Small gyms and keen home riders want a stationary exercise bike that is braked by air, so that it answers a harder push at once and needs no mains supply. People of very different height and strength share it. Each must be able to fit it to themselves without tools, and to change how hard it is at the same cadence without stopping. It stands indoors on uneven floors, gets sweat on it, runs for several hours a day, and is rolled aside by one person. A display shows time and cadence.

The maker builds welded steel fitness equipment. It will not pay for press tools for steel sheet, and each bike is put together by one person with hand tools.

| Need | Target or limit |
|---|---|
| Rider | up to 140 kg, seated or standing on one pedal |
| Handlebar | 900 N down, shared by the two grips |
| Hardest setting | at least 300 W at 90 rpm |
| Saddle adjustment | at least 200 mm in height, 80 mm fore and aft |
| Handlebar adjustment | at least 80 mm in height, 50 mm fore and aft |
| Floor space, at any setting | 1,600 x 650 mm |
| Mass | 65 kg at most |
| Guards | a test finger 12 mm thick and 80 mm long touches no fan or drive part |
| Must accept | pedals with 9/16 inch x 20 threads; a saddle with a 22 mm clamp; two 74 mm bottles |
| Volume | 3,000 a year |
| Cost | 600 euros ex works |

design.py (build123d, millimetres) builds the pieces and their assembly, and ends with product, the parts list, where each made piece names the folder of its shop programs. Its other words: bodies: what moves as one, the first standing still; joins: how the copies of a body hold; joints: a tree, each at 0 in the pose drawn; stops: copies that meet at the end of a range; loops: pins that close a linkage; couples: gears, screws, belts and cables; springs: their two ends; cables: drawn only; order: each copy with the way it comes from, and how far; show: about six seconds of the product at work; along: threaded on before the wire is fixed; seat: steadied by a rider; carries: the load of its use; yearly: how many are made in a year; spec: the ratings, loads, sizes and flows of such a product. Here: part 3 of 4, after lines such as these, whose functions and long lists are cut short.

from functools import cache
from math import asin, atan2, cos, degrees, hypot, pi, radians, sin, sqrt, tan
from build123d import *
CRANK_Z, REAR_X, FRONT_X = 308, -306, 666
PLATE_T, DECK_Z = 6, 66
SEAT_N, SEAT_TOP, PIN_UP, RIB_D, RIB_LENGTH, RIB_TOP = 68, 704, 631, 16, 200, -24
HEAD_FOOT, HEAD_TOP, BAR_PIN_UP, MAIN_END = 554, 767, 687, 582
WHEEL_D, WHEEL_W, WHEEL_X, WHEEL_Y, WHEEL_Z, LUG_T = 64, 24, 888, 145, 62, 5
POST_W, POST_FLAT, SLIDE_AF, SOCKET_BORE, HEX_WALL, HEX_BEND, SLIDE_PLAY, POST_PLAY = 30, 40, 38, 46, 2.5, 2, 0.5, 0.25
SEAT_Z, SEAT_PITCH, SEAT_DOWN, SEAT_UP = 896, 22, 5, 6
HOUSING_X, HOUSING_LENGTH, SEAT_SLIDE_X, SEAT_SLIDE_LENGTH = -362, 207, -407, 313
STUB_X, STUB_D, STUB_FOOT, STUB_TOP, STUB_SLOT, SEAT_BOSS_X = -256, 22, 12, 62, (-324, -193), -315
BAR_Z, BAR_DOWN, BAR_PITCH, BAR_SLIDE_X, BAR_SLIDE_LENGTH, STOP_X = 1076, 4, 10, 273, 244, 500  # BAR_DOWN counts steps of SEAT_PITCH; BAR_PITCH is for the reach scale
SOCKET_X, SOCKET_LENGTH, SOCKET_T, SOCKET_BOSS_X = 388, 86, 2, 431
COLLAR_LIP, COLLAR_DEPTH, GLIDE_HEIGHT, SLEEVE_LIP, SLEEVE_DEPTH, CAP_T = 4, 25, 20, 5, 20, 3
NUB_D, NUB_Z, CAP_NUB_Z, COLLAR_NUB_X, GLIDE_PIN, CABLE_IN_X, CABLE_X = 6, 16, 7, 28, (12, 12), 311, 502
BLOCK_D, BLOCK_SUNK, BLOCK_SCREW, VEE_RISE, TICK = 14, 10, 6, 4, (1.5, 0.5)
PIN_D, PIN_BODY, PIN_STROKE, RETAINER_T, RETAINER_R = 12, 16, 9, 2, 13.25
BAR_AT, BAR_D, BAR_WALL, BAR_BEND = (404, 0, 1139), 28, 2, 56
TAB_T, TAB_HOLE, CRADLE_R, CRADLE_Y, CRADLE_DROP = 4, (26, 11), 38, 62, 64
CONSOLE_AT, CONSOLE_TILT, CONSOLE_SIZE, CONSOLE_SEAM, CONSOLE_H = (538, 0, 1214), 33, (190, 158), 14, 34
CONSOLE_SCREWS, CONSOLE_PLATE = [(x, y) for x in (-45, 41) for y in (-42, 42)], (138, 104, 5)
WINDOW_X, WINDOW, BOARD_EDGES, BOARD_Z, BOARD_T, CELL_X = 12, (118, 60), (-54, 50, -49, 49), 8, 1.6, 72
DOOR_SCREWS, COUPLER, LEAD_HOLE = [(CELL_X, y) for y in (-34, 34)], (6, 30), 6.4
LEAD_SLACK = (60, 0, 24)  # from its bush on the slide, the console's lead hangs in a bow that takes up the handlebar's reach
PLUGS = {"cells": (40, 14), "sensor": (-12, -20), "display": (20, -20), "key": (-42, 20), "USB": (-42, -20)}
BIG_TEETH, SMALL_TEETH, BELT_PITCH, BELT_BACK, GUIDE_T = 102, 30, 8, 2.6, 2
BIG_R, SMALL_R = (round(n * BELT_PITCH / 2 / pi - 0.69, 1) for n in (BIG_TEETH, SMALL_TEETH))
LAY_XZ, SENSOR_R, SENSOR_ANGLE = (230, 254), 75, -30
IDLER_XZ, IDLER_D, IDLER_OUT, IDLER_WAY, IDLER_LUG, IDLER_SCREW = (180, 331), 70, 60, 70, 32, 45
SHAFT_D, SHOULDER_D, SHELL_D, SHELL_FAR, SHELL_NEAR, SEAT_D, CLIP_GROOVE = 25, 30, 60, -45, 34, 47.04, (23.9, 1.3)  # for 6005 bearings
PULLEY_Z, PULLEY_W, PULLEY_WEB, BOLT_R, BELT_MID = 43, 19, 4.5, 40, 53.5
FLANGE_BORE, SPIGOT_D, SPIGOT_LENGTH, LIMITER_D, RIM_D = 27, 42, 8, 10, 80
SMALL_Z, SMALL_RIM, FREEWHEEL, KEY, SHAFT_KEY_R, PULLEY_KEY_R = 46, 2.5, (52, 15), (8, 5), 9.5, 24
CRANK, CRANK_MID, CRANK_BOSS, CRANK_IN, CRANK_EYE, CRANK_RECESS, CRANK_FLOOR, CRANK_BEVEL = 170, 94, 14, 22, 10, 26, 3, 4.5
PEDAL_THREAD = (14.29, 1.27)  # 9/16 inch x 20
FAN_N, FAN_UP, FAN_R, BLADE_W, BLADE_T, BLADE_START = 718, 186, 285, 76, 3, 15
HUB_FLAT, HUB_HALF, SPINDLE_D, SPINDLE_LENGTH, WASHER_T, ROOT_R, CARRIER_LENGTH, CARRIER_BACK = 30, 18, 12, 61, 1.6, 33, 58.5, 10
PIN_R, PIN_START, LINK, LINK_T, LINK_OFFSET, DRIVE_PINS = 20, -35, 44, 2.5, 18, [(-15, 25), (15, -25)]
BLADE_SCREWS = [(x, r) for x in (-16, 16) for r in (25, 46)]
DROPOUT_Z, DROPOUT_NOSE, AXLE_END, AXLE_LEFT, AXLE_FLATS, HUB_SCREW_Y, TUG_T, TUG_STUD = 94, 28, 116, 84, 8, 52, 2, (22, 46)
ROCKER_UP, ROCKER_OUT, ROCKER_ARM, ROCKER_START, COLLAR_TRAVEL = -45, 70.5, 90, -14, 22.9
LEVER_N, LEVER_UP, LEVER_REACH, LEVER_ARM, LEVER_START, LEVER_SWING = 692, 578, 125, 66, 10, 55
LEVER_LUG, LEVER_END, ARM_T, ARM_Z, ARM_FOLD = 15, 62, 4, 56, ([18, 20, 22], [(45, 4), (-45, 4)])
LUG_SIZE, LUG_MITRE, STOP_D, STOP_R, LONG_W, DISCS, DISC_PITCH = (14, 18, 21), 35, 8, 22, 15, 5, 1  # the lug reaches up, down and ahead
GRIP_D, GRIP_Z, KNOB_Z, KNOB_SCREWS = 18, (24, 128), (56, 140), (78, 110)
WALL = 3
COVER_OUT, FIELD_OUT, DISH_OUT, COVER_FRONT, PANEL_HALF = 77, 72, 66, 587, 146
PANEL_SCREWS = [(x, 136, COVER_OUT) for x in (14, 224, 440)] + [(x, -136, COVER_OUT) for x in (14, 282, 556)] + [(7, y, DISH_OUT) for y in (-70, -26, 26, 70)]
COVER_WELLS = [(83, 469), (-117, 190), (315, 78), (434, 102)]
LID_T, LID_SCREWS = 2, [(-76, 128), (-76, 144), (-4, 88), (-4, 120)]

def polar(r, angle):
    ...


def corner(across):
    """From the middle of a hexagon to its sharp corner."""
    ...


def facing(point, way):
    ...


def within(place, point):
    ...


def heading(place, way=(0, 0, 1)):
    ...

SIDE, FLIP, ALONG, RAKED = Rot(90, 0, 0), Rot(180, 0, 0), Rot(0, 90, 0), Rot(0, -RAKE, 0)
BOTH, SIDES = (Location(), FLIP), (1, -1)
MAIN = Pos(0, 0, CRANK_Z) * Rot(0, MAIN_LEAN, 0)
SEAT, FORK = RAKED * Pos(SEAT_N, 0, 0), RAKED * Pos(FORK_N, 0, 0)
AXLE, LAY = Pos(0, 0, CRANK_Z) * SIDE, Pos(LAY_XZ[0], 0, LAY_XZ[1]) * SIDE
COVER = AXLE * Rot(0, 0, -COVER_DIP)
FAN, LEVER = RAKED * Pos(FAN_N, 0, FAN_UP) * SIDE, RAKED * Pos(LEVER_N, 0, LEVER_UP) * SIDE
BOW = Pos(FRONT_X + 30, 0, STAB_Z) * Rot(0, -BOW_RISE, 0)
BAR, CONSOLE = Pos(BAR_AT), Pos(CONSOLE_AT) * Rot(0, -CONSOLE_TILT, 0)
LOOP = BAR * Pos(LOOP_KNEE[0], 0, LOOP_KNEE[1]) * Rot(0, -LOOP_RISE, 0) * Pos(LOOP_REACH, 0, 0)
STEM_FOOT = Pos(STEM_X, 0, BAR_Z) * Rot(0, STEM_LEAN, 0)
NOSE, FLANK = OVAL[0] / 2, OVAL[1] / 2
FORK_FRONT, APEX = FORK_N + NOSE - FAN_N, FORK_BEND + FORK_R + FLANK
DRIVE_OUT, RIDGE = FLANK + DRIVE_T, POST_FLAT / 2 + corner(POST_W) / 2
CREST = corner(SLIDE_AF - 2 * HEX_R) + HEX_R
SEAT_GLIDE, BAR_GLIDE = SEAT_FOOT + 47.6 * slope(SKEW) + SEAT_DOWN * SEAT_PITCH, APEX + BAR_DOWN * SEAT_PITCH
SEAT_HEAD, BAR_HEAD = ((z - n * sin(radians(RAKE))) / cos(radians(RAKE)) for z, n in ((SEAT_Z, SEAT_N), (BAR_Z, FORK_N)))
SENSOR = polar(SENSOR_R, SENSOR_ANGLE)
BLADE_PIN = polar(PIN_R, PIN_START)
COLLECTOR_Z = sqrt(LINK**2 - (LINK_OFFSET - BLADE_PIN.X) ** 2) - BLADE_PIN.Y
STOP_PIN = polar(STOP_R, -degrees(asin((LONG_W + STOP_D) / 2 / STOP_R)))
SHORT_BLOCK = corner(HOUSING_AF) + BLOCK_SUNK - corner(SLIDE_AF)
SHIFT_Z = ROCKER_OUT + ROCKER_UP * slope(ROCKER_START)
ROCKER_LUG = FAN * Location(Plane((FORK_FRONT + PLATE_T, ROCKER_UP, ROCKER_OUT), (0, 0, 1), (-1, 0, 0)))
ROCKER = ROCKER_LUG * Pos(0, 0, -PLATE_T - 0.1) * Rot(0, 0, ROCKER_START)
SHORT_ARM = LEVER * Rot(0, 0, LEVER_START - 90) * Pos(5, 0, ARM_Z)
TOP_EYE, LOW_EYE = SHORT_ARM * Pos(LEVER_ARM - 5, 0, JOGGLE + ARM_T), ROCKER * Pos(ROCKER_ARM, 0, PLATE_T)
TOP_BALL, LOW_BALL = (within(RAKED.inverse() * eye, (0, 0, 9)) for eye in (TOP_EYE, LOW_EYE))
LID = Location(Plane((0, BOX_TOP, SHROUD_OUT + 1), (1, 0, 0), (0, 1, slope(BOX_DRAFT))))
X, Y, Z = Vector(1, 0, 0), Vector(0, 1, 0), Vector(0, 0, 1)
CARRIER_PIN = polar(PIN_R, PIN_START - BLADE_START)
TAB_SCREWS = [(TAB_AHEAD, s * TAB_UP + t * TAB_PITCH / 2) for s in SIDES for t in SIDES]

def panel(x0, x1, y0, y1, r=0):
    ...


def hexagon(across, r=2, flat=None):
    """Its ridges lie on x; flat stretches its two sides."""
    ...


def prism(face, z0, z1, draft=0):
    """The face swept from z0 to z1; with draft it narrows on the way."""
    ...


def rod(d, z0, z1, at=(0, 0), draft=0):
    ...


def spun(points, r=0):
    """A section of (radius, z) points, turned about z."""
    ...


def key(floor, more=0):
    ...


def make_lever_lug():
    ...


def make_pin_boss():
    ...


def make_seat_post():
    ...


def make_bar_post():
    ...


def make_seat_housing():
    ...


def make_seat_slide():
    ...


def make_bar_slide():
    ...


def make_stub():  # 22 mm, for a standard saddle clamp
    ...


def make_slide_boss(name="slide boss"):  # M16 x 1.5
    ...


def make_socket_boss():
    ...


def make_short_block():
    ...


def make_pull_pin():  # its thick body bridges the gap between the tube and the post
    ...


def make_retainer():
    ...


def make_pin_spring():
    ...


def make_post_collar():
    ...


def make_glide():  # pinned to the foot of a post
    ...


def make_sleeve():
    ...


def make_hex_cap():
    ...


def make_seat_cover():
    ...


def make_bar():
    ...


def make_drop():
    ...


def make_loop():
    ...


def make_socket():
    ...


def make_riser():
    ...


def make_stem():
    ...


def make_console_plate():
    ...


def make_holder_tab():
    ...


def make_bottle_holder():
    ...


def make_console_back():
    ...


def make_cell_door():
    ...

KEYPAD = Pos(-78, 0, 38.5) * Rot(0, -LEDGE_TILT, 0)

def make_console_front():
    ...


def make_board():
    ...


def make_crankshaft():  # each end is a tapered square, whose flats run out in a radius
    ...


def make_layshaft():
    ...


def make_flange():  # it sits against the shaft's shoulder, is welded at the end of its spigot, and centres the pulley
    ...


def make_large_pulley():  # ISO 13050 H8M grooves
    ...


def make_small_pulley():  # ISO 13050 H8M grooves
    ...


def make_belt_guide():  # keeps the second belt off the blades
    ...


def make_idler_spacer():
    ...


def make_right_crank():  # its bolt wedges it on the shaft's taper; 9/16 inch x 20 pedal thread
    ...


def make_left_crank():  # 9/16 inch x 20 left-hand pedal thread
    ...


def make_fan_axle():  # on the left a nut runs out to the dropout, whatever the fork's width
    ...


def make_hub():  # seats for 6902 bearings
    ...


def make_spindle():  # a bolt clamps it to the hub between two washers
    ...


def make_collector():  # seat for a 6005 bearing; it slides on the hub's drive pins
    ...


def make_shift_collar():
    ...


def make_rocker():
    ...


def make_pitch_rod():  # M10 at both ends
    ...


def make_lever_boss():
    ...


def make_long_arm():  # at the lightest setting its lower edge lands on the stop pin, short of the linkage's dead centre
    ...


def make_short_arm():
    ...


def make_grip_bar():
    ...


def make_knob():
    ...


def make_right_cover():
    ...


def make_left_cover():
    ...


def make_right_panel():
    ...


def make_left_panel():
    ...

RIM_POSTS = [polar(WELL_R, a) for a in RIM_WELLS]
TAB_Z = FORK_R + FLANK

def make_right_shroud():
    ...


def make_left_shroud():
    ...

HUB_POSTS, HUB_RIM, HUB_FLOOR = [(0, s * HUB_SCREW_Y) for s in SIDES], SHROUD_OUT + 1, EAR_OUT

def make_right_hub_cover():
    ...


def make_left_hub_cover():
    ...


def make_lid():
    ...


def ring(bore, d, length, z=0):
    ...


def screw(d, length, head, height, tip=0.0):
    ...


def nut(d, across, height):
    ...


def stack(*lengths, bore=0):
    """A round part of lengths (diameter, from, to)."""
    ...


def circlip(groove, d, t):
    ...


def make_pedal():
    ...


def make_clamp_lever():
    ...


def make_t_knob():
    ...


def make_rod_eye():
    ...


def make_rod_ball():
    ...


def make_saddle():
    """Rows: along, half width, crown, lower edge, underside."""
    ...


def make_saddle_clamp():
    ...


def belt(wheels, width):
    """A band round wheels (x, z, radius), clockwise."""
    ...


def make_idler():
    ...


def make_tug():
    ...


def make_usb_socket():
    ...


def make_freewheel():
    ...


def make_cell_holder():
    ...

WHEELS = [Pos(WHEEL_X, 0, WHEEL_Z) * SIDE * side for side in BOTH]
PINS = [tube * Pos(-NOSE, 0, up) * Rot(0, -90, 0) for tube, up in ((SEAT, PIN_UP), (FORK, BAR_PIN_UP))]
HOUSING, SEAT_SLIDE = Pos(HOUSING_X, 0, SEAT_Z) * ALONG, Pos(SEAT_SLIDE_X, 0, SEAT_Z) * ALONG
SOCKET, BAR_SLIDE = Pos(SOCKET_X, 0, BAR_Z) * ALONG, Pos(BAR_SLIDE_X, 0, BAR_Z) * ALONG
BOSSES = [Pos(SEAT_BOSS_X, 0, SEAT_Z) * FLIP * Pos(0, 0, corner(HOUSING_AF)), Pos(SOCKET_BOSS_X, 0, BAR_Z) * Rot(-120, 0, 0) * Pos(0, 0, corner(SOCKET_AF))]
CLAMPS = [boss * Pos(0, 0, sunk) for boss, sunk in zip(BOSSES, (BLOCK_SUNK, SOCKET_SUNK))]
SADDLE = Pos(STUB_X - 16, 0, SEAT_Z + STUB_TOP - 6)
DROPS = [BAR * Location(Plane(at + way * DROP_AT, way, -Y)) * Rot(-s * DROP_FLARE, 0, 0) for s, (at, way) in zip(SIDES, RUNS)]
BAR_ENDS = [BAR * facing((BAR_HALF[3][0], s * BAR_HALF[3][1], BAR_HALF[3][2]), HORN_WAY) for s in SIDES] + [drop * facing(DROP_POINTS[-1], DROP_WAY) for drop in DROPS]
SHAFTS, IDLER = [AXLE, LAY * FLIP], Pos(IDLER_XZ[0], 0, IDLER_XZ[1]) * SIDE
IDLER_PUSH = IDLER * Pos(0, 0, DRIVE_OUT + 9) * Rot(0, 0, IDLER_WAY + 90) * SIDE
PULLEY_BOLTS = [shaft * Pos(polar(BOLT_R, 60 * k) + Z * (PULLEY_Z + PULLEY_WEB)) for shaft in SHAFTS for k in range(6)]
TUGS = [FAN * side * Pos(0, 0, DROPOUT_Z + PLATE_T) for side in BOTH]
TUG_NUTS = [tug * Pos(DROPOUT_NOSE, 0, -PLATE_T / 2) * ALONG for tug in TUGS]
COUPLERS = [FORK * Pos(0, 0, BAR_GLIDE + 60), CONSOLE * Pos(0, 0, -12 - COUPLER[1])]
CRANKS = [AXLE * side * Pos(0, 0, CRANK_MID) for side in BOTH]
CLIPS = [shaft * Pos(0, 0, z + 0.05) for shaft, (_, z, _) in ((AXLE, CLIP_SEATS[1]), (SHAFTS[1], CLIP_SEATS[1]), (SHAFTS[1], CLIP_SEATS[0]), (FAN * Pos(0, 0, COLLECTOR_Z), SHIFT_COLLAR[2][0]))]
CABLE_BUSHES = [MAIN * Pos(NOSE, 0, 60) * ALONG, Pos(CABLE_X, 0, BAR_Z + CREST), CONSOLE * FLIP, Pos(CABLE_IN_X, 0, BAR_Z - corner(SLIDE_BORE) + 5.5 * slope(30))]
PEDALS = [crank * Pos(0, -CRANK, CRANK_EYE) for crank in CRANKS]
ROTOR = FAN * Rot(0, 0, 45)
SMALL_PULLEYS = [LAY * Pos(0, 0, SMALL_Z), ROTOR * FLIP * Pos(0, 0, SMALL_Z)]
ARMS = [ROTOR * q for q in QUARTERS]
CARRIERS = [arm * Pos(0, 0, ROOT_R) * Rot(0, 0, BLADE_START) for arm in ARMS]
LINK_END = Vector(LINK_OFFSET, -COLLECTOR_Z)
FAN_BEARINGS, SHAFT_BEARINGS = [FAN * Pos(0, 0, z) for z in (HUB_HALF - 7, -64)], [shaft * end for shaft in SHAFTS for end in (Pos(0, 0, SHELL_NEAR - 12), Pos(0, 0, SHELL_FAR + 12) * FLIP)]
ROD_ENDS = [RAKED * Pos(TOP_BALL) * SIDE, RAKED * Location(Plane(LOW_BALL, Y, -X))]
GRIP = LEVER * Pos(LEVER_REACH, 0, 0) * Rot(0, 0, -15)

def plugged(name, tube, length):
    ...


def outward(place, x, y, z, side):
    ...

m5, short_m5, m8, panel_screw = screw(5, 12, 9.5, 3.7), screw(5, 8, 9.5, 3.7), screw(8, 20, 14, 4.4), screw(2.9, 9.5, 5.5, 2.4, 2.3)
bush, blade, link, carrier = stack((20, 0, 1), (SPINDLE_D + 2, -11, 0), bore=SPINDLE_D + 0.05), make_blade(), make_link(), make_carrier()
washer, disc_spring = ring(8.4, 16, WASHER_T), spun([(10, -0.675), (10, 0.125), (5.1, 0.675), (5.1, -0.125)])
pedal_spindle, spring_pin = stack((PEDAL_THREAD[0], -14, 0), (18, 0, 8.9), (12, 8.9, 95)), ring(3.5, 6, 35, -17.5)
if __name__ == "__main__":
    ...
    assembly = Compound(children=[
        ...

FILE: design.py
        RAKED * Pos(LEVER_N, 0, LEVER_UP) * ALONG * make_lever_lug(),  # Lever lug-1
        *[pin * make_pin_boss() for pin in PINS],  # Pin boss
        *[pin * make_pull_pin() for pin in PINS],  # Pull pin

        *[pin * Pos(0, 0, 11) * make_pin_spring() for pin in PINS],  # Pin spring
        *[pin * Pos(0, 0, 32) * make_retainer() for pin in PINS],  # Retainer
        *[pin * Pos(polar(RETAINER_R, 120 * k) + Z * (32 + RETAINER_T)) * screw(4, 10, 8, 3.1) for pin in PINS for k in range(3)],  # Retainer screw
        *[pin * Pos(0, 0, 44) * make_t_knob() for pin in PINS],  # T-knob
        *[place * make_post_collar() for place in (SEAT * Pos(0, 0, SEAT_TOP), FORK * Pos(0, 0, HEAD_TOP))],  # Post collar
        *[place * Pos(0, 0, GLIDE_HEIGHT) * FLIP * make_glide() for place in (SEAT * Pos(0, 0, SEAT_GLIDE), FORK * Pos(0, 0, BAR_GLIDE))],  # Glide
        *[place * Pos(GLIDE_PIN[0], 0, z + GLIDE_PIN[1]) * SIDE * spring_pin for place, z in ((SEAT, SEAT_GLIDE), (FORK, BAR_GLIDE))],  # Glide pin
        SEAT * Pos(0, 0, SEAT_TOP + COLLAR_LIP) * make_seat_cover(),  # Seat cover-1
        SEAT * Pos(NOSE + RIB_D / 2, 0, SEAT_TOP + COLLAR_LIP + RIB_TOP + WALL) * m5,  # Seat cover screw-1
        SEAT * Pos(0, 0, SEAT_HEAD) * make_seat_post(),  # Seat post-1
        HOUSING * make_seat_housing(),  # Seat housing-1
        BOSSES[0] * make_slide_boss(),  # Slide boss-1
        SEAT_SLIDE * make_seat_slide(),  # Seat slide-1
        Pos(STUB_X, 0, SEAT_Z) * make_stub(),  # Stub-1
        Pos(STUB_X, 0, SEAT_Z) * SIDE * ring(3.5, 6, 40, -20),  # Stub pin-1
        SADDLE * make_saddle(),  # Saddle-1
        SADDLE * make_saddle_clamp(),  # Saddle clamp-1
        *[place * make_sleeve() for place in plugged("seat housing", HOUSING, HOUSING_LENGTH) + plugged("socket", SOCKET, SOCKET_LENGTH)],  # Sleeve
        *[place * make_hex_cap() for place in plugged("seat slide", SEAT_SLIDE, SEAT_SLIDE_LENGTH) + plugged("bar slide", BAR_SLIDE, BAR_SLIDE_LENGTH)],  # Hex cap
        *[clamp * Pos(0, 0, -SHORT_BLOCK) * FLIP * make_short_block() for clamp in CLAMPS],  # Short block
        *[clamp * Pos(0, -15, -BLOCK_SCREW) * SIDE * rod(4, -10, 0) for clamp in CLAMPS],  # Block screw

        *[clamp * Rot(0, 0, a) * make_clamp_lever() for clamp, a in zip(CLAMPS, (180, 0))],  # Clamp lever
        FORK * Pos(0, 0, BAR_HEAD) * make_bar_post(),  # Bar post-1
        BAR_SLIDE * make_bar_slide(),  # Bar slide-1
        Pos(STOP_X, 0, BAR_Z - CREST) * FLIP * stack((5, -6, 0), (8.5, 0, 5)),  # Stop screw-1
        SOCKET * make_socket(),  # Socket-1
        BOSSES[1] * make_socket_boss(),  # Socket boss-1
        Pos(BAR_AT[0], 0, BAR_Z) * make_riser(),  # Riser-1
        BAR * make_bar(),  # Bar-1
        BAR * make_loop(),  # Loop-1
        *[drop * make_drop() for drop in DROPS],  # Drop
        *[end * spun([(0, -12), (12, -12), (12, 0), (14, 0), (14, 2, 1), (2, 3), (2, 2), (0, 2)]) for end in BAR_ENDS],  # Bar plug
        STEM_FOOT * make_stem(),  # Stem-1
        CONSOLE * Pos(0, 0, -CONSOLE_PLATE[2]) * make_console_plate(),  # Console plate-1
        LOOP * Pos(0, 0, -TAB_T / 2) * make_holder_tab(),  # Holder tab-1
        LOOP * Pos(0, 0, -TAB_T / 2) * make_bottle_holder(),  # Bottle holder-1
        *[LOOP * Pos(TAB_HOLE[0], s * TAB_HOLE[1], TAB_T / 2) * screw(4.8, 16, 9.1, 4, 3.8) for s in SIDES],  # Holder screw
        CONSOLE * make_console_back(),  # Console back-1
        CONSOLE * make_console_front(),  # Console front-1
        CONSOLE * Pos(0, 0, BOARD_Z) * make_board(),  # Board-1
        CONSOLE * Pos(WINDOW_X, 0) * prism(panel(-63, 63, -34, 34), CONSOLE_H - 8, CONSOLE_H - 2.5),  # Display-1
        CONSOLE * KEYPAD * prism(panel(-7, 7, -38, 38, 2), 0, 0.8),  # Keypad-1
        CONSOLE * Pos(-CONSOLE_SIZE[0] / 2, 0, CONSOLE_SEAM) * make_usb_socket(),  # USB socket-1
        CONSOLE * Pos(CELL_X, 0, 17.5) * FLIP * make_cell_holder(),  # Cell holder-1
        *[CONSOLE * Pos(CELL_X + s * 7.5, s * 25.15, 9) * Rot(s * 90, 0, 0) * stack((14.3, 0, 49.1), (5.1, 49.1, 50.3)) for s in SIDES],  # Cell
        CONSOLE * make_cell_door(),  # Cell door-1
        *[CONSOLE * Pos(x, y, -LID_T) * FLIP * panel_screw for x, y in DOOR_SCREWS],  # Door screw
        *[place * stack((11, 0, 1.5), (8.08, -6, 0), bore=3) for place in CABLE_BUSHES],  # Cable bush
        *[place * rod(COUPLER[0], 0, COUPLER[1]) for place in COUPLERS],  # Coupler
        *[CONSOLE * Pos(x, y, -CONSOLE_PLATE[2]) * FLIP * screw(4.2, 25, 8, 3.5, 3.4) for x, y in CONSOLE_SCREWS],  # Console screw
        *[place * ring(32.6, 47, 12) for place in SHAFT_BEARINGS],  # Shaft bearing outer
        *[place * ring(SHAFT_D, 32, 12) for place in SHAFT_BEARINGS],  # Shaft bearing inner
        AXLE * make_crankshaft(),  # Crankshaft-1
        SHAFTS[1] * make_layshaft(),  # Layshaft-1
        *[place * circlip(CLIP_GROOVE[0], 30, 1.2) for place in CLIPS],  # Circlip
        *[shaft * Pos(0, 0, PULLEY_Z) * FLIP * make_flange() for shaft in SHAFTS],  # Flange
        *[shaft * Pos(0, 0, PULLEY_Z) * pulley for pulley in [make_large_pulley()] for shaft in SHAFTS],  # Large pulley
        *[place * stack((LIMITER_D + 0.08, -PULLEY_WEB, 0), (16, 0, 1), bore=6.4) for place in PULLEY_BOLTS],  # Limiter
        *[place * Pos(0, 0, 1) * screw(6, 12, 10.5, 3.3) for place in PULLEY_BOLTS],  # Pulley screw
        AXLE * Pos(SENSOR + Z * (PULLEY_Z - 0.5)) * rod(10, 0, 3),  # Magnet-1
        AXLE * Pos(SENSOR + Z * DRIVE_OUT) * stack((8, -10, 0), (12, 0, 2), (8, 2, 14)),  # Sensor-1
        *[place * Pos(r, 0) * key(0) for place, r in ((SHAFTS[1], SHAFT_KEY_R), (SHAFTS[1], PULLEY_KEY_R), (ROTOR, PULLEY_KEY_R))],  # Key
        SHAFTS[1] * make_freewheel(),  # Freewheel-1
        *[place * pulley for pulley in [make_small_pulley()] for place in SMALL_PULLEYS],  # Small pulley
        *[place * Pos(PULLEY_KEY_R + KEY[1] + 5, 0, 9) * ALONG * rod(4, -5, 0) for place in SMALL_PULLEYS],  # Set screw
        IDLER * make_idler_spacer(),  # Idler spacer-1
        IDLER * stack((16, PULLEY_Z, PULLEY_Z + 3.4), (12, PULLEY_Z, IDLER_OUT), (16, IDLER_OUT - 1.4, IDLER_OUT), bore=8.1),  # Idler hub-1
        IDLER * make_idler(),  # Idler-1
        IDLER * Pos(0, 0, IDLER_OUT) * screw(8, 55, 14, 4.4),  # Idler bolt-1
        IDLER_PUSH * Pos(0, 0, 8 + IDLER_SCREW) * (rod(8, -IDLER_SCREW, 0) + prism(hexagon(13, 0), 0, 5.3)),  # Tension screw-1
        IDLER_PUSH * Pos(0, 0, IDLER_LUG + PLATE_T) * nut(8, 13, 4),  # Tension nut-1
        SIDE * Pos(0, 0, BELT_MID) * belt([(0, CRANK_Z, BIG_R), (*IDLER_XZ, -IDLER_D / 2 - BELT_BACK), (*LAY_XZ, SMALL_R)], 15),  # First belt-1
        SIDE * Pos(0, 0, -BELT_MID) * belt([(*LAY_XZ, BIG_R), (FAN.position.X, FAN.position.Z, SMALL_R)], 12),  # Second belt-1
        CRANKS[0] * make_right_crank(),  # Right crank-1
        CRANKS[1] * make_left_crank(),  # Left crank-1
        *[place * Pos(0, 0, CRANK_FLOOR) * ring(8.4, 23, 4) for place in CRANKS],  # Crank washer
        *[place * Pos(0, 0, CRANK_FLOOR + 4) * m8 for place in CRANKS],  # Crank bolt
        *[place * Pos(0, 0, CRANK_BOSS) * spun([(0, 0), (11.7, 0), (11.7, -9), (13.04, -9), (13.04, 0), (15, 0), (14.5, 2, 1), (0, 2)]) for place in CRANKS],  # Crank cap
        PEDALS[0] * pedal_spindle,  # Right pedal spindle-1
        PEDALS[1] * pedal_spindle,  # Left pedal spindle-1
        PEDALS[0] * make_pedal(),  # Right pedal-1
        PEDALS[1] * make_pedal(),  # Left pedal-1
        FAN * make_fan_axle(),  # Fan axle-1
        FAN * Pos(0, 0, -DROPOUT_Z) * nut(10, 16, 5),  # Width nut-1
        *[place * make_tug() for place in TUGS],  # Tug
        *[place * ring(6.4, 17, 3) for place in TUG_NUTS],  # Tug washer
        *[place * Pos(0, 0, 3) * nut(6, 10, 7) for place in TUG_NUTS],  # Tug nut
        *[place * Pos(0, 0, TUG_T) * nut(10, 16, 11.4) for place in TUGS],  # Axle nut
        *[place * ring(19.7, 28, 7) for place in FAN_BEARINGS],  # Fan bearing outer
        *[place * ring(15, 19.2, 7) for place in FAN_BEARINGS],  # Fan bearing inner
        FAN * Pos(0, 0, -65.05) * circlip(14.3, 19, 1),  # Axle circlip-1
        ROTOR * make_hub(),  # Hub-1
        ROTOR * Pos(0, 0, -SMALL_Z) * make_belt_guide(),  # Belt guide-1
        *[ROTOR * Pos(*at, 4) * rod(6, 0, 50) for at in DRIVE_PINS],  # Drive pin
        *[arm * Pos(0, 0, HUB_FLAT + WASHER_T) * make_spindle() for arm in ARMS],  # Spindle
        *[arm * Pos(0, 0, HUB_FLAT) * washer for arm in ARMS],  # Root washer
        *[arm * Pos(0, 0, HUB_FLAT + WASHER_T + SPINDLE_LENGTH) * washer for arm in ARMS],  # Spindle washer
        *[arm * Pos(0, 0, HUB_FLAT + 2 * WASHER_T + SPINDLE_LENGTH) * stack((8, -80, 0), (13, 0, 8)) for arm in ARMS],  # Spindle bolt
        *[place * carrier for place in CARRIERS],  # Carrier
        *[place * end * bush for place in CARRIERS for end in (FLIP, Pos(0, 0, CARRIER_LENGTH))],  # Blade bush
        *[place * Pos(0, CARRIER_BACK + BLADE_T, -ROOT_R) * SIDE * blade for place in CARRIERS],  # Blade
        *[place * facing((x, CARRIER_BACK + BLADE_T, r), Y) * screw(5, 10, 9.5, 3.7) for place in CARRIERS for x, r in BLADE_SCREWS],  # Blade screw
        *[place * Pos(CARRIER_PIN - Z * 2.7) * rod(6, 0, 16) for place in CARRIERS],  # Blade pin
        *[arm * Location(Plane(BLADE_PIN + Z * (HUB_FLAT + 0.25), LINK_END - BLADE_PIN, Z)) * link for arm in ARMS],  # Link
        *[arm * Pos(LINK_END + Z * HUB_FLAT) * stack((5, -7, 0), (7, 0, 3), (11, 3, 5.7)) for arm in ARMS],  # Link screw
        ROTOR * Pos(0, 0, COLLECTOR_Z) * make_collector(),  # Collector-1
        FAN * Pos(0, 0, COLLECTOR_Z - 6) * ring(32.6, 47, 12),  # Shift bearing outer-1
        FAN * Pos(0, 0, COLLECTOR_Z - 6) * ring(25, 32, 12),  # Shift bearing inner-1
        FAN * Pos(0, 0, COLLECTOR_Z) * make_shift_collar(),  # Shift collar-1
        FAN * Pos(-9, 0, SHIFT_Z) * Rot(0, -90, 0) * rod(6, 0, 35),  # Shift pin-1
        ROCKER * make_rocker(),  # Rocker-1
        ROCKER_LUG * FLIP * stack((8, -11, 0), (10, 0, 6.2), (16, 6.2, 10)),  # Rocker screw-1
        ROCKER_LUG * Pos(0, 0, PLATE_T) * nut(8, 13, 4),  # Rocker nut-1

        RAKED * Pos(TOP_BALL) * make_pitch_rod(),  # Pitch rod-1
        *[end * make_rod_eye() for end in ROD_ENDS],  # Rod eye
        *[end * make_rod_ball() for end in ROD_ENDS],  # Rod ball
        *[place * nut(10, 16, 5) for place in [end * SIDE * Pos(0, 0, 43) for end in ROD_ENDS] + [LOW_EYE * Pos(0, 0, -PLATE_T) * FLIP]],  # Jam nut
        *[place * Pos(0, 0, z) * ring(10.1, 12.6, 2) for place in (TOP_EYE, LOW_EYE) for z in (0, 16)],  # Eye spacer
        LEVER * Pos(0, 0, LEVER_END + 1) * ring(10.5, 20, 2),  # Washer M10-1
        TOP_EYE * Pos(0, 0, 18) * screw(10, 35, 17.5, 5.5),  # Top eye bolt-1
        LOW_EYE * Pos(0, 0, 18) * screw(10, 30, 17.5, 5.5),  # Low eye bolt-1
        *[place * FLIP * nut(10, 16, 11.4) for place in (TOP_EYE * Pos(0, 0, -ARM_T), LEVER * Pos(0, 0, -LEVER_LUG))],  # Locknut M10
        LEVER * make_lever_boss(),  # Lever boss-1
        *[LEVER * Pos(0, 0, z) * ring(10.05, 12, 12) for z in (LEVER_LUG + 1, LEVER_END - 12)],  # Lever bush
        *[LEVER * Pos(0, 0, z) * ring(10.2, 25, 1) for z in (LEVER_LUG, LEVER_END)],  # Friction washer
        *[LEVER * Pos(0, 0, LEVER_END + 3 + DISC_PITCH * (k + 0.5)) * BOTH[k % 2] * disc_spring for k in range(DISCS)],  # Disc spring
        LEVER * Pos(0, 0, LEVER_END + 3 + DISC_PITCH * DISCS) * screw(10, 100, 17.5, 5.5),  # Lever bolt-1
        LEVER * Pos(STOP_PIN - Z * 10) * rod(STOP_D, 0, 50),  # Stop pin-1
        LEVER * Pos(0, 0, 32) * make_long_arm(),  # Long arm-1
        SHORT_ARM * make_short_arm(),  # Short arm-1
        GRIP * make_grip_bar(),  # Grip bar-1
        GRIP * make_knob(),  # Knob-1
        *[GRIP * facing((-12, 0, z), -X) * m5 for z in KNOB_SCREWS],  # Knob screw
        FAN * make_right_shroud(),  # Right shroud-1
        FAN * make_left_shroud(),  # Left shroud-1
        *[FAN * Pos(at + Z * WALL) * screw(4.2, 13, 8, 3.5, 3.4) for at in RIM_POSTS],  # Rim screw
        *[outward(FAN, x, y, TAB_Z + WALL, s) * screw(4.2, 13, 8, 3.5, 3.4) for s in SIDES for x, y in TAB_SCREWS],  # Tab screw
        COVER * make_right_cover(),  # Right cover-1
        COVER * make_left_cover(),  # Left cover-1
        *[outward(SIDE, x, z, DRIVE_OUT + WALL, s) * short_m5 for s in SIDES for x, z in COVER_WELLS],  # Cover screw
        COVER * make_right_panel(),  # Right panel-1
        COVER * make_left_panel(),  # Left panel-1
        *[outward(COVER, *at, s) * panel_screw for s in SIDES for at in PANEL_SCREWS],  # Panel screw
        FAN * make_right_hub_cover(),  # Right hub cover-1
        FAN * make_left_hub_cover(),  # Left hub cover-1
        *[outward(FAN, x, y, HUB_FLOOR + WALL, s) * m5 for s in SIDES for x, y in HUB_POSTS],  # Hub cover screw
        FAN * LID * make_lid(),  # Lid-1
        *[FAN * LID * Pos(x, HUB_RIM - z) * ring(4, 5, 4, -4) for x, z in LID_SCREWS],  # Lid insert
        *[FAN * LID * Pos(x, HUB_RIM - z, LID_T) * screw(4, 6, 8, 3.1) for x, z in LID_SCREWS],  # Lid screw
    ])


def copies(text):
    """ "Pin-2..4, Nut" gives Pin-2, Pin-3, Pin-4 and Nut-1."""
    names = []
    for item in text.split(", "):
        name, _, span = item.rpartition("-") if item[-1].isdigit() and "-" in item else (item, "", "1")
        first, _, last = span.partition("..")
        names += [f"{name}-{k}" for k in range(int(first), int(last or first) + 1)]
    return names


def xyz(v):
    return [round(c, 4) for c in Vector(v)]

def put(text, way=Z, travel=60, **more):
    return {"put": copies(text), "from": xyz(heading(way) if isinstance(way, Location) else way), "travel": travel, **more}


def each(text, places, travel=60, first=1):
    """One step for each numbered copy of these pieces, along the z of its place."""
    return [put(", ".join(f"{name}-{k}" for name in text.split(", ")), place, travel) for k, place in enumerate(places, first)]


def led(text, *moves):
    return {"put": copies(text), "path": [xyz(move) for move in moves]}


def laid(text, how="opened"):
    return {"put": copies(text), "in_place": how}


def swung(name, screws, side):
    """A cover takes its panel; its front edge is tucked behind the fork, then it swings shut."""
    edge, out = within(RAKED, (COVER_FRONT, -side * COVER_OUT, 0)), Y * -side
    return [{"group": name, "steps": [put(f"{name} cover"), put(f"{name} panel", out), put(screws, out)]},
            {"put": ["@" + name], "path": [xyz(out * 7 - X * 24), xyz(out * 150)], "turn": {"at": xyz(edge), "axis": xyz(heading(RAKED) * side), "angle": 10}}]


def clamped(k, block):
    return [put(block, BOSSES[k - 1]), put(f"Block screw-{k}", BOSSES[k - 1] * SIDE), put(f"Clamp lever-{k}", BOSSES[k - 1])]


def pinned(k):
    pin = PINS[k - 1]
    return [put(f"Pull pin-{k}", pin, 100), put(f"Pin spring-{k}", pin, 100), put(f"Retainer-{k}", pin), put(f"Retainer screw-{3 * k - 2}..{3 * k}", pin), put(f"T-knob-{k}", pin)]


def bearing(k, way):
    return put(f"Shaft bearing outer-{k}, Shaft bearing inner-{k}", way, 150)


def group(name, steps, way, travel):
    return [{"group": name, "steps": steps}, {"put": ["@" + name], "from": xyz(way), "travel": travel}]


def joined(how, *pairs):
    """Each pair is "A, B / C": every copy before the stroke is joined to every copy after it."""
    return [[a, b, how] for pair in pairs for a in copies(pair.split(" / ")[0]) for b in copies(pair.split(" / ")[1])]


def paired(how, one, other):
    return [[a, b, how] for a, b in zip(copies(one), copies(other))]


def joint(name, kind, on, place, way=Z, **more):
    return {"name": name, "type": kind, "on": on, "moves": name, "at": xyz(place.position), "axis": xyz(heading(place, way)), **more}


def made(material, finish, names):
    return {name: {"folder": name.lower().replace(" ", "_"), "material": material, "finish": finish} for name in names.split(", ")}


def bought(what, finish, material="steel", **more):
    return {"bought": what, "finish": finish, "material": material, **more}


def thread(d, pitch, start, end, male=True):
    return [{"male": male, "d": d, "pitch": pitch, "from": xyz(start), "to": xyz(end)}]


def wire(d, *stations):
    return {"d": d, "finish": "black rubber", "through": [[body, xyz(within(place, at)), xyz(heading(place, way))] for body, place, at, way in stations]}


def plug(name):
    return "bar reach", CONSOLE, (*PLUGS[name], BOARD_Z + BOARD_T), -Z


UP, AHEAD, RIGHT, LEFT = heading(RAKED), heading(RAKED, X), -Y, Y
PAINT, PLASTIC, ZINC = "#b4b8be paint", "black plastic", "zinc steel"
BAR_BACK, BAR_AHEAD = -40, STOP_X - 4.25 - SOCKET_X - SOCKET_LENGTH - SLEEVE_LIP
SEAT_RISE, BAR_RISE = PIN_UP - PIN_BODY / 2 - SEAT_GLIDE - GLIDE_HEIGHT, BAR_PIN_UP - PIN_BODY / 2 - BAR_GLIDE - GLIDE_HEIGHT
SEAT_REACH = [STUB_SLOT[0] + STUB_D / 2 - STUB_X, STUB_SLOT[1] - STUB_D / 2 - STUB_X]
LOOSE, BLADES = 180, range(1, 5)

product = {
    "name": "Air-resistance exercise bike",
    "yearly": 3000,
    "pieces": {
        **made("mild steel S235", PAINT, "Rear stabilizer, Front stabilizer, End plate, Thread bush, Crush tube, Handle, Bow, Wheel lug, Rear plate, Front plate, Base tube, Seat tube, Seat rib, Fork, Head tube, Shell, Idler lug, Panel lug, Lug foot, Rocker lug, Lever lug, Pin boss"),
        **made("mild steel S235", "dark grey paint", "Socket, Socket boss, Loop, Drop, Stem, Console plate, Holder tab"),
        **made("mild steel S235", "#c0281e paint", "Lever boss, Grip bar"),
        **made("structural steel S355", PAINT, "Main tube, Drive plate, Dropout"),
        **made("structural steel S355", "dark grey paint", "Riser, Bar"),
        **made("structural steel S355", "#c0281e paint", "Long arm, Short arm"),
        **made("mild steel S235", ZINC, "Seat post, Seat housing, Slide boss, Seat slide, Bar post, Bar slide, Retainer, Stub, Idler spacer, Belt guide, Link, Rocker, Pitch rod"),
        **made("mild steel S235", "blackened steel", "Flange"),
        **made("alloy steel 42CrMo4", "blackened steel", "Crankshaft, Layshaft, Spindle"),
        **made("steel C45", ZINC, "Pull pin, Fan axle"),
        **made("alloy steel 42CrMo4", "black paint", "Right crank, Left crank"),
        **made("stainless steel 304", "stainless steel", "Pin spring"),
        **made("aluminium 6061-T6", "aluminium", "Short block, Small pulley, Hub, Collector, Carrier"),
        **made("aluminium 5052-H32", "aluminium", "Blade"),
        **made("brass C360", "brass", "Shift collar"),
        **made("acetal (POM)", PLASTIC, "Post collar, Glide, Sleeve"),
        **made("PA6-GF30", PLASTIC, "Large pulley"),
        **made("bakelite", "#c0281e plastic", "Knob"),
        **made("PP", PLASTIC, "Hex cap, Bottle holder"),
        **made("PP", "#5c6066 plastic", "Right shroud, Left shroud, Right cover, Left cover, Right panel, Left panel"),
        **made("ABS", "dark grey plastic", "Seat cover, Console back, Console front, Cell door, Right hub cover, Left hub cover, Lid"),
        **made("FR4", "green plastic", "Board"),
        **{name: {"bought": what} for names, what in {
            "Wheel bolt": "ISO7380 M8x45", "Rear bolt, Crank bolt": "ISO7380 M8x20", "Front bolt, Idler bolt": "ISO7380 M8x55", "Pulley screw": "ISO7380 M6x12",
            "Top eye bolt": "ISO7380 M10x35", "Low eye bolt": "ISO7380 M10x30", "Lever bolt": "ISO7380 M10x100", "Spindle bolt": "ISO4762 M8x80", "Tension screw": "ISO4017 M8x45",
            "Stop screw": "ISO4762 M5x6", "Set screw": "ISO4026 M4x5", "Block screw": "ISO4026 M4x10",
            "Seat cover screw, Knob screw, Hub cover screw": "ISO7045 M5x12", "Cover screw": "ISO7045 M5x8", "Lid screw": "ISO7045 M4x6", "Lid insert": "INSERT M4x4", "Blade screw": "ISO7045 M5x10", "Retainer screw": "ISO7045 M4x10",
            "Panel screw, Door screw": "TAPPING 2.9x9.5", "Rim screw, Tab screw": "TAPPING 4.2x13", "Console screw": "TAPPING 4.2x25", "Holder screw": "TAPPING 4.8x16",
            "Locknut M8": "ISO7040 M8", "Locknut M10, Axle nut": "ISO7040 M10", "Tug nut": "ISO7040 M6", "Jam nut, Width nut": "ISO4035 M10", "Rocker nut, Tension nut": "ISO4035 M8", "Front nut": "ISO4032 M8",
            "Washer M8, Root washer, Spindle washer": "ISO7089 M8", "Washer M10": "ISO7089 M10",
            "Blade pin": "ISO2338 6x16", "Drive pin": "ISO2338 6x50", "Magnet": "MAGNET 10x3", "Cell": "CELL AA",
            "Fan bearing outer, Fan bearing inner": "BEARING 6902", "Shaft bearing outer, Shaft bearing inner, Shift bearing outer, Shift bearing inner": "BEARING 6005"}.items() for name in names.split(", ")},
        "Foot": bought("levelling foot 52 mm, steel stud M8 with lock nut", "black rubber", grams=60, threads=thread(8, 1.25, Z * 20, Z * 40)),
        "Wheel": bought("skate wheel 64 x 24 on ball bearings, bore 8", "grey plastic", "polyurethane", grams=70),
        "Wheel hub": bought("skate wheel 64 x 24 on ball bearings, bore 8", "steel"),
        "T-knob": bought("T-knob 62 mm, female M10", PLASTIC, "PA6", threads=thread(10, 1.5, Z * 0, Z * 18, False)),
        "Clamp lever": bought("adjustable clamping lever 85 mm, steel stud M16 x 1.5", "black paint", grams=170, threads=thread(16, 1.5, Z * 20, Z * 0)),
        **{name: bought(f"ISO 8752 spring pin {size}", "blackened steel", "spring steel") for name, size in (("Stub pin", "6 x 40"), ("Glide pin", "6 x 35"))},
        **{name: bought(f"ISO 8734 hardened dowel pin {size}", "steel", "bearing steel 100Cr6") for name, size in (("Shift pin", "6 x 35"), ("Stop pin", "8 x 50"))},
        "Cable bush": bought("split, ribbed strain-relief bush for an 8 mm hole and 3 mm cable", "black rubber", "rubber"),  # it closes round the cable once the plug has passed the hole
        "Coupler": bought("in-line connector, two poles, 6 mm plug and socket on moulded leads", PLASTIC, "PVC"),
        "Tug": bought("chain tug for a 10 mm axle, stud M6", ZINC, threads=thread(6, 1, *[(x, 0, -PLATE_T / 2) for x in TUG_STUD])),
        "Limiter": bought("flanged, knurled compression limiter for M6, 10 x 4.5", ZINC),
        "Friction washer": bought("friction washer 10.2 x 25 x 1, moulded brake lining", "#5a4632 plastic", "bakelite"),
        "Saddle": bought("padded bicycle saddle on steel rails, with clamp for a 22 mm post", "black rubber", "steel", grams=650),
        "Saddle clamp": bought("padded bicycle saddle on steel rails, with clamp for a 22 mm post", ZINC),
        "Bar plug": bought("ribbed plug for 28 x 2 tube", PLASTIC, "LDPE"),
        "Display": bought("LCD module 126 x 68, I2C, 2.4 to 5.5 V 5 mA, with adhesive bezel", "#8a9688 plastic", "glass", grams=70),
        "Keypad": bought("self-adhesive membrane key 76 x 16", "grey plastic", "PET"),
        "USB socket": bought("USB-C power socket 5 V for a panel slot, with 5.1k CC resistors and leads", "steel", "ABS"),
        "Cell holder": bought("battery holder, two bays in series", PLASTIC, "ABS"),
        "Sensor": bought("reed sensor M8 with lead", PLASTIC, "PA6", threads=thread(8, 1.25, Z * 0, Z * -10)),
        "Circlip": bought("DIN 471 circlip 25", "blackened steel", "spring steel", flexible=True),
        "Axle circlip": bought("DIN 471 circlip 15", "blackened steel", "spring steel", flexible=True),
        "Freewheel": bought("sprag freewheel CSK25PP, 25 x 52 x 15, 85 Nm, keyways in both rings", "steel"),
        "Key": bought("DIN 6885-3 square-ended key 8 x 5 x 15", "steel"),
        "Idler": bought("belt idler roller 70 x 18 on ball bearings", "steel"),
        "Idler hub": bought("belt idler roller 70 x 18 on ball bearings", "steel"),
        "First belt": bought("toothed belt 1056-8M-15, aramid cord", "black rubber", "rubber"),
        "Second belt": bought("toothed belt 1392-8M-12, aramid cord", "black rubber", "rubber"),
        **{name: bought(f"DIN 6340 thick washer {size}", ZINC) for name, size in (("Crank washer", "M8"), ("Tug washer", "M6"))},
        "Crank cap": bought("ribbed dust cap for a 26 mm bore", PLASTIC, "LDPE"),
        **{f"{side} pedal": bought(f"{side.lower()} platform pedal 9/16 inch x 20", PLASTIC, "PA6-GF30", grams=170) for side in ("Right", "Left")},
        **{f"{side} pedal spindle": bought(f"{side.lower()} platform pedal 9/16 inch x 20", "steel", "alloy steel 42CrMo4", threads=thread(*PEDAL_THREAD, Z * 0, Z * -14))
           for side in ("Right", "Left")},
        "Link screw": bought("DIN 923 shoulder screw M5 x 3", ZINC, threads=thread(5, 0.8, Z * 0, Z * -7)),
        "Rocker screw": bought("DIN 923 shoulder screw M8 x 6", ZINC, threads=thread(8, 1.25, Z * 0, Z * -11)),
        "Blade bush": bought("flanged plain bush 12 x 14 x 12", "grey plastic", "acetal (POM)"),
        "Lever bush": bought("plain bush 10 x 12 x 12", "grey plastic", "acetal (POM)"),
        "Rod eye": bought("rod end M10 female", ZINC, threads=thread(10, 1.5, Y * -43, Y * -21, False)),
        "Disc spring": bought("DIN 2093 disc spring B 20, 20 x 10.2 x 0.8, 750 N", "blackened steel", "spring steel", flexible=True),  # five in series, each pressed 0.35 to 660 N by the lever bolt, which its nut locks in the lug
        "Eye spacer": bought("rod end spacer 10 x 12.6 x 2", ZINC),
        "Rod ball": bought("rod end M10 female", "steel"),
    },
    "bodies": {name: copies(text) if text else [] for name, text in {
        "frame": "",
        "cranks": "Crankshaft, Flange-1, Large pulley-1, Limiter-1..6, Pulley screw-1..6, Magnet, Circlip-1, Shaft bearing inner-1..2, Right crank, Left crank, Crank washer-1..2, Crank bolt-1..2, Crank cap-1..2, Right pedal spindle, Left pedal spindle",
        "right pedal": "Right pedal", "left pedal": "Left pedal", "right wheel": "Wheel-1", "left wheel": "Wheel-2", "idler": "Idler",
        "layshaft": "Layshaft, Flange-2, Large pulley-2, Limiter-7..12, Pulley screw-7..12, Circlip-2..3, Shaft bearing inner-3..4, Key-1..2, Freewheel, Small pulley-1, Set screw-1",
        "fan": "Hub, Fan bearing outer-1..2, Small pulley-2, Key-3, Set screw-2, Belt guide, Drive pin-1..2, Spindle-1..4, Root washer-1..4, Spindle washer-1..4, Spindle bolt-1..4",
        **{f"blade {k}": f"Carrier-{k}, Blade-{k}, Blade pin-{k}, Blade bush-{2 * k - 1}..{2 * k}, Blade screw-{4 * k - 3}..{4 * k}" for k in BLADES},
        **{f"link {k}": f"Link-{k}" for k in BLADES},
        "collector": "Collector, Shift bearing outer, Link screw-1..4",
        "shift collar": "Shift collar, Shift bearing inner, Circlip-4, Shift pin",
        "rocker": "Rocker, Rod ball-2, Eye spacer-3..4, Low eye bolt, Jam nut-3",
        "rod": "Pitch rod, Rod eye-1..2, Jam nut-1..2",
        "pitch lever": "Lever boss, Lever bush-1..2, Long arm, Short arm, Grip bar, Knob, Knob screw-1..2, Rod ball-1, Eye spacer-1..2, Top eye bolt, Locknut M10-1",
        "seat pin": "Pull pin-1, T-knob-1", "bar pin": "Pull pin-2, T-knob-2",
        "seat height": "Seat post, Glide-1, Glide pin-1, Seat housing, Slide boss, Sleeve-1..2, Short block-1, Block screw-1",
        "seat reach": "Seat slide, Hex cap-1..2, Stub, Stub pin, Saddle, Saddle clamp",
        "bar height": "Bar post, Glide-2, Glide pin-2, Bar slide, Hex cap-3..4, Stop screw, Cable bush-2, Cable bush-4, Coupler-1",
        "bar reach": "Socket, Socket boss, Sleeve-3..4, Short block-2, Block screw-2, Riser, Bar, Loop, Drop-1..2, Bar plug-1..4, Stem, Console plate, Holder tab, Bottle holder, Holder screw-1..2, Console back, Console front, Board, Display, Keypad, USB socket, Cell holder, Cell-1..2, Cell door, Door screw-1..2, Cable bush-3, Coupler-2, Console screw-1..4",
        "seat clamp": "Clamp lever-1", "bar clamp": "Clamp lever-2"}.items()},
    "joins": [
        *joined("weld",  # MIG
                "End plate-1..2, Thread bush-1..2, Thread bush-5..6, Handle / Rear stabilizer", "End plate-3..4, Thread bush-3..4, Crush tube-1..2, Bow / Front stabilizer", "Wheel lug-1..2 / Bow",
                "Rear plate, Front plate / Base tube", "Front nut-1..2 / Front plate", "Rear plate, Base tube, Fork, Head tube / Main tube", "Front plate, Head tube, Dropout-1..2, Lug foot-1..2, Rocker lug / Fork", "Panel lug-1 / Lug foot-1", "Panel lug-2 / Lug foot-2",
                "Main tube, Seat tube, Base tube, Shell-1..2 / Drive plate-1..2", "Idler lug / Drive plate-1", "Seat rib, Pin boss-1 / Seat tube", "Lever lug, Pin boss-2 / Head tube",
                "Seat post, Slide boss / Seat housing", "Bar post / Bar slide", "Socket boss, Riser, Stem / Socket", "Riser, Loop, Drop-1..2 / Bar", "Console plate / Stem", "Holder tab / Loop",
                "Flange-1 / Crankshaft", "Flange-2 / Layshaft", "Long arm, Short arm / Lever boss", "Grip bar / Long arm"),
        *joined("press", "Limiter-1..6 / Large pulley-1", "Limiter-7..12 / Large pulley-2", "Right crank, Left crank / Crankshaft", "Shaft bearing inner-1..2 / Crankshaft", "Shaft bearing inner-3..4 / Layshaft",
                "Fan bearing outer-1..2, Drive pin-1..2 / Hub", "Stop pin / Lever lug", "Shift bearing inner, Shift pin / Shift collar", "Lever bush-1..2 / Lever boss",
                *[f"Blade bush-{2 * k - 1}..{2 * k}, Blade pin-{k} / Carrier-{k}" for k in BLADES], "Stub pin / Stub", "Stub pin / Seat slide",
                "Glide pin-1 / Seat post, Glide-1", "Glide pin-2 / Bar post, Glide-2", "Bar plug-1..2 / Bar"),
        *paired("press", "Bar plug-3..4, Crank cap-1..2, Cable bush-1..4", "Drop-1..2, Right crank, Left crank, Main tube, Bar slide, Console back, Bar slide"),
        *paired("press", "Freewheel, Small pulley-2", "Small pulley-1, Hub"),  # transition fits: keys carry the torque and set screws hold them endwise
        *joined("press", "Lid insert-1..4 / Right hub cover"),  # knurled and melted in
        *joined("snap", "Post collar-1 / Seat tube", "Post collar-2 / Head tube", "Sleeve-1..2 / Seat housing", "Sleeve-3..4 / Socket", "Hex cap-1..2 / Seat slide", "Hex cap-3..4 / Bar slide"),
        *joined("clamp", "Saddle clamp / Stub"),
        *joined("glue", "Display, Keypad / Console front", "Cell holder / Console back", "Magnet / Large pulley-1"),
        *joined("glue", "Shift bearing outer / Collector", "Shaft bearing outer-1..2 / Shell-1", "Shaft bearing outer-3..4 / Shell-2", "Fan bearing inner-1..2 / Fan axle"),  # retaining compound
        *joined("glue", "Pulley screw-1..6 / Flange-1", "Pulley screw-7..12 / Flange-2", "Crank bolt-1..2 / Crankshaft", "Spindle bolt-1..4 / Hub", "Link screw-1..4 / Collector",  # thread-locking adhesive
                *[f"Blade screw-{4 * k - 3}..{4 * k} / Carrier-{k}" for k in BLADES], "Rear bolt-1 / Thread bush-5", "Rear bolt-2 / Thread bush-6", "Front bolt-1 / Front nut-1", "Front bolt-2 / Front nut-2"),
        *paired("glue", "Set screw-1..2, Block screw-1..2, T-knob-1..2, Stop screw", "Small pulley-1..2, Slide boss, Socket boss, Pull pin-1..2, Bar slide"),
    ],

    "joints": [
        joint("cranks", "hinge", "frame", AXLE, -Z), joint("layshaft", "hinge", "frame", LAY, -Z), joint("fan", "hinge", "frame", FAN, -Z), joint("idler", "hinge", "frame", IDLER * Pos(0, 0, BELT_MID), -Z),
        joint("right pedal", "hinge", "cranks", PEDALS[0], -Z), joint("left pedal", "hinge", "cranks", PEDALS[1]),
        *[joint(name, "hinge", "frame", wheel * Pos(0, 0, WHEEL_Y + 14)) for name, wheel in zip(("right wheel", "left wheel"), WHEELS)],
        joint("pitch lever", "hinge", "frame", LEVER * Pos(0, 0, 40), range=[0, LEVER_SWING], holds_by=["Friction washer-1", "Lever boss-1"]),
        joint("rod", "ball", "pitch lever", ROD_ENDS[0]), joint("rocker", "hinge", "frame", ROCKER),
        joint("shift collar", "slide", "frame", FAN * Pos(0, 0, COLLECTOR_Z), -Z, range=[0, COLLAR_TRAVEL]),
        joint("collector", "slide", "fan", FAN * Pos(0, 0, COLLECTOR_Z), -Z, range=[0, COLLAR_TRAVEL]),
        *[joint(f"blade {k}", "hinge", "fan", place) for k, place in zip(BLADES, CARRIERS)],
        *[joint(f"link {k}", "hinge", "collector", arm * Pos(LINK_END + Z * (HUB_FLAT + 1.5))) for k, arm in zip(BLADES, ARMS)],
        *[joint(name, "slide", "frame", pin, range=[0, PIN_STROKE]) for name, pin in zip(("seat pin", "bar pin"), PINS)],
        *[joint(name, "screw", on, place, range=[0, 11 * 360], pitch=1.5, comes_out=True) for name, on, place in zip(("seat clamp", "bar clamp"), ("seat height", "bar reach"), CLAMPS)],
        joint("seat height", "slide", "frame", SEAT * Pos(0, 0, SEAT_TOP), range=[-SEAT_DOWN * SEAT_PITCH, SEAT_RISE], after={"seat pin": PIN_STROKE}, holds_by=["Pull pin-1", "Seat post-1"]),
        joint("seat reach", "slide", "seat height", HOUSING, range=SEAT_REACH, after={"seat clamp": LOOSE}, holds_by=["Short block-1", "Seat slide-1"]),
        joint("bar height", "slide", "frame", FORK * Pos(0, 0, HEAD_TOP), range=[-BAR_DOWN * SEAT_PITCH, BAR_RISE], after={"bar pin": PIN_STROKE}, holds_by=["Pull pin-2", "Bar post-1"]),
        joint("bar reach", "slide", "bar height", SOCKET, range=[BAR_BACK, BAR_AHEAD], after={"bar clamp": LOOSE}, holds_by=["Short block-2", "Bar slide-1"]),
    ],
    "stops": [{"joint": name, "at": at, "between": copies(pair)} for name, at, pair in (
        ("pitch lever", 0, "Long arm, Stop pin"), ("pitch lever", LEVER_SWING, "Shift collar, Fan axle"), ("seat pin", 0, "Pull pin-1, Pin boss-1"), ("seat pin", PIN_STROKE, "Pull pin-1, Retainer-1"), ("bar pin", 0, "Pull pin-2, Pin boss-2"), ("bar pin", PIN_STROKE, "Pull pin-2, Retainer-2"),
        ("seat height", -SEAT_DOWN * SEAT_PITCH, "Glide-1, Main tube"), ("seat height", SEAT_RISE, "Glide-1, Pull pin"), ("seat reach", SEAT_REACH[0], "Stub, Seat housing"), ("seat reach", SEAT_REACH[1], "Stub, Seat housing"),
        ("bar height", -BAR_DOWN * SEAT_PITCH, "Glide-2, Fork"), ("bar height", BAR_RISE, "Glide-2, Pull pin-2"), ("bar reach", BAR_BACK, "Sleeve-3, Bar post"), ("bar reach", BAR_AHEAD, "Sleeve-4, Stop screw"))],
    "loops": [
        {"between": ["rod", "rocker"], "type": "ball", "at": xyz(ROD_ENDS[1].position), "axis": xyz(AHEAD)},
        {"between": ["rocker", "shift collar"], "type": "slot", "at": xyz(within(FAN, (FORK_FRONT + 9, 0, SHIFT_Z))), "axis": xyz(AHEAD), "along": xyz(heading(ROCKER, Y))},
        {"between": ["shift collar", "collector"], "at": xyz(within(FAN, Z * COLLECTOR_Z)), "axis": xyz(Y)},
        *[{"between": [f"link {k}", f"blade {k}"], "at": xyz(within(arm, BLADE_PIN + Z * (HUB_FLAT + 1.5))), "axis": xyz(heading(arm))} for k, arm in zip(BLADES, ARMS)],
    ],
    "couples": [
        {"follows": "layshaft", "drive": "cranks", "between": ["Small pulley-1", "Large pulley-1"], "belt": "First belt-1"},
        {"follows": "idler", "drive": "cranks", "between": ["Idler-1", "Large pulley-1"], "belt": "First belt-1", "crossed": True},
        {"follows": "fan", "drive": "layshaft", "between": ["Small pulley-2", "Large pulley-2"], "belt": "Second belt-1"},
    ],
    "springs": [{"copy": f"Pin spring-{k}", "from": [name, xyz(within(pin, Z * 11))], "to": ["frame", xyz(within(pin, Z * 32))]} for k, name, pin in zip((1, 2), ("seat pin", "bar pin"), PINS)],

    "cables": [  # two cores each, four to the display. The sensor's line unplugs in the post and under the console; above the fork it is a coiled cord that draws itself up into the post
        wire(3, ("frame", AXLE, SENSOR + Z * (DRIVE_OUT - 10), -Z), ("frame", MAIN, (NOSE, 0, 60), -X), ("frame", MAIN, (20, 0, 110), Z), ("frame", MAIN, (0, 0, 480), Z), ("frame", FORK, (-NOSE, 0, APEX - FLANK), X), ("frame", FORK, (0, 0, APEX - 4), Z),
             ("bar height", FORK, (0, 0, BAR_GLIDE), Z), ("bar height", COUPLERS[0], (0, 0, 0), Z)),
        wire(3, ("bar height", COUPLERS[0], Z * COUPLER[1], Z), ("bar height", BAR_SLIDE, (corner(SLIDE_AF), 0, CABLE_IN_X - BAR_SLIDE_X), -X), ("bar height", BAR_SLIDE, (0, 0, 80), Z), ("bar height", BAR_SLIDE, (-corner(SLIDE_AF), 0, CABLE_X - BAR_SLIDE_X), -X),
             ("bar height", CABLE_BUSHES[1], LEAD_SLACK, X), ("bar reach", COUPLERS[1], (0, 0, 0), Z)),
        wire(3, ("bar reach", COUPLERS[1], Z * COUPLER[1], Z), ("bar reach", CONSOLE, (0, 0, 0), Z), ("bar reach", CONSOLE, (0, 0, BOARD_Z + 4), Z), plug("sensor")),
        wire(2, ("bar reach", CONSOLE, (CELL_X - 16, 14, 15), -X), plug("cells")), wire(2, ("bar reach", CONSOLE, (WINDOW_X, -20, CONSOLE_H - 8), -Z), plug("display")),
        wire(1.5, ("bar reach", CONSOLE * KEYPAD, (0, 0, 0), -Z), ("bar reach", CONSOLE, (-60, 10, 22), X), plug("key")), wire(2, ("bar reach", CONSOLE, (10 - CONSOLE_SIZE[0] / 2, 0, CONSOLE_SEAM + 2), X), plug("USB")),
    ],
    "order": [
        put("Base tube"), put("Rear plate", -X, 200), put("Front plate", -Z), put("Front nut-1..2"), put("Fork", UP, 300), put("Head tube", UP), put("Main tube", -X, 700), put("Seat tube", UP, 500),
        put("Seat rib", AHEAD), *each("Pin boss", PINS), put("Lever lug", AHEAD), put("Lug foot-1..2", AHEAD, 300), put("Panel lug-1..2", AHEAD, 300), put("Rocker lug", AHEAD, 300), put("Dropout-1..2", AHEAD, 300),
        put("Drive plate-1", RIGHT, 150), put("Drive plate-2", LEFT, 150), put("Shell-1..2, Idler lug", RIGHT, 200),
        *group("rear base", [put("Rear stabilizer"), put("Thread bush-1..2", -Z), put("Thread bush-5..6"), put("Handle", -X), put("End plate-1", RIGHT), put("End plate-2", LEFT), put("Foot-1..2", -Z)], -Z, 100),
        put("Washer M8-1..2"), put("Rear bolt-1..2"),
        *group("front base", [put("Front stabilizer"), put("Thread bush-3..4, Crush tube-1..2", -Z), put("Bow", heading(BOW, X)), put("End plate-3", RIGHT), put("End plate-4", LEFT), put("Wheel lug-1..2", X), put("Foot-3..4", -Z),
                              *each("Wheel, Wheel hub", WHEELS), *each("Wheel bolt", WHEELS), put("Locknut M8-1", LEFT, 20), put("Locknut M8-2", RIGHT, 20)], -Z, 100),
        put("Front bolt-1..2", -Z),
        put("Sensor", RIGHT, 150), led("Cable bush-1", heading(CABLE_BUSHES[0]) * 8, -Z * 150, RIGHT * 150),
        *group("crank pulley", [put("Crankshaft"), put("Flange-1", RIGHT, 100), bearing(1, LEFT),  # each bearing is pressed by its inner ring, and its outer ring slides into the shell
                                *[put(text, RIGHT, 100) for text in ("Large pulley-1", "Limiter-1..6", "Pulley screw-1..6")], put("Magnet", LEFT)], RIGHT, 300),
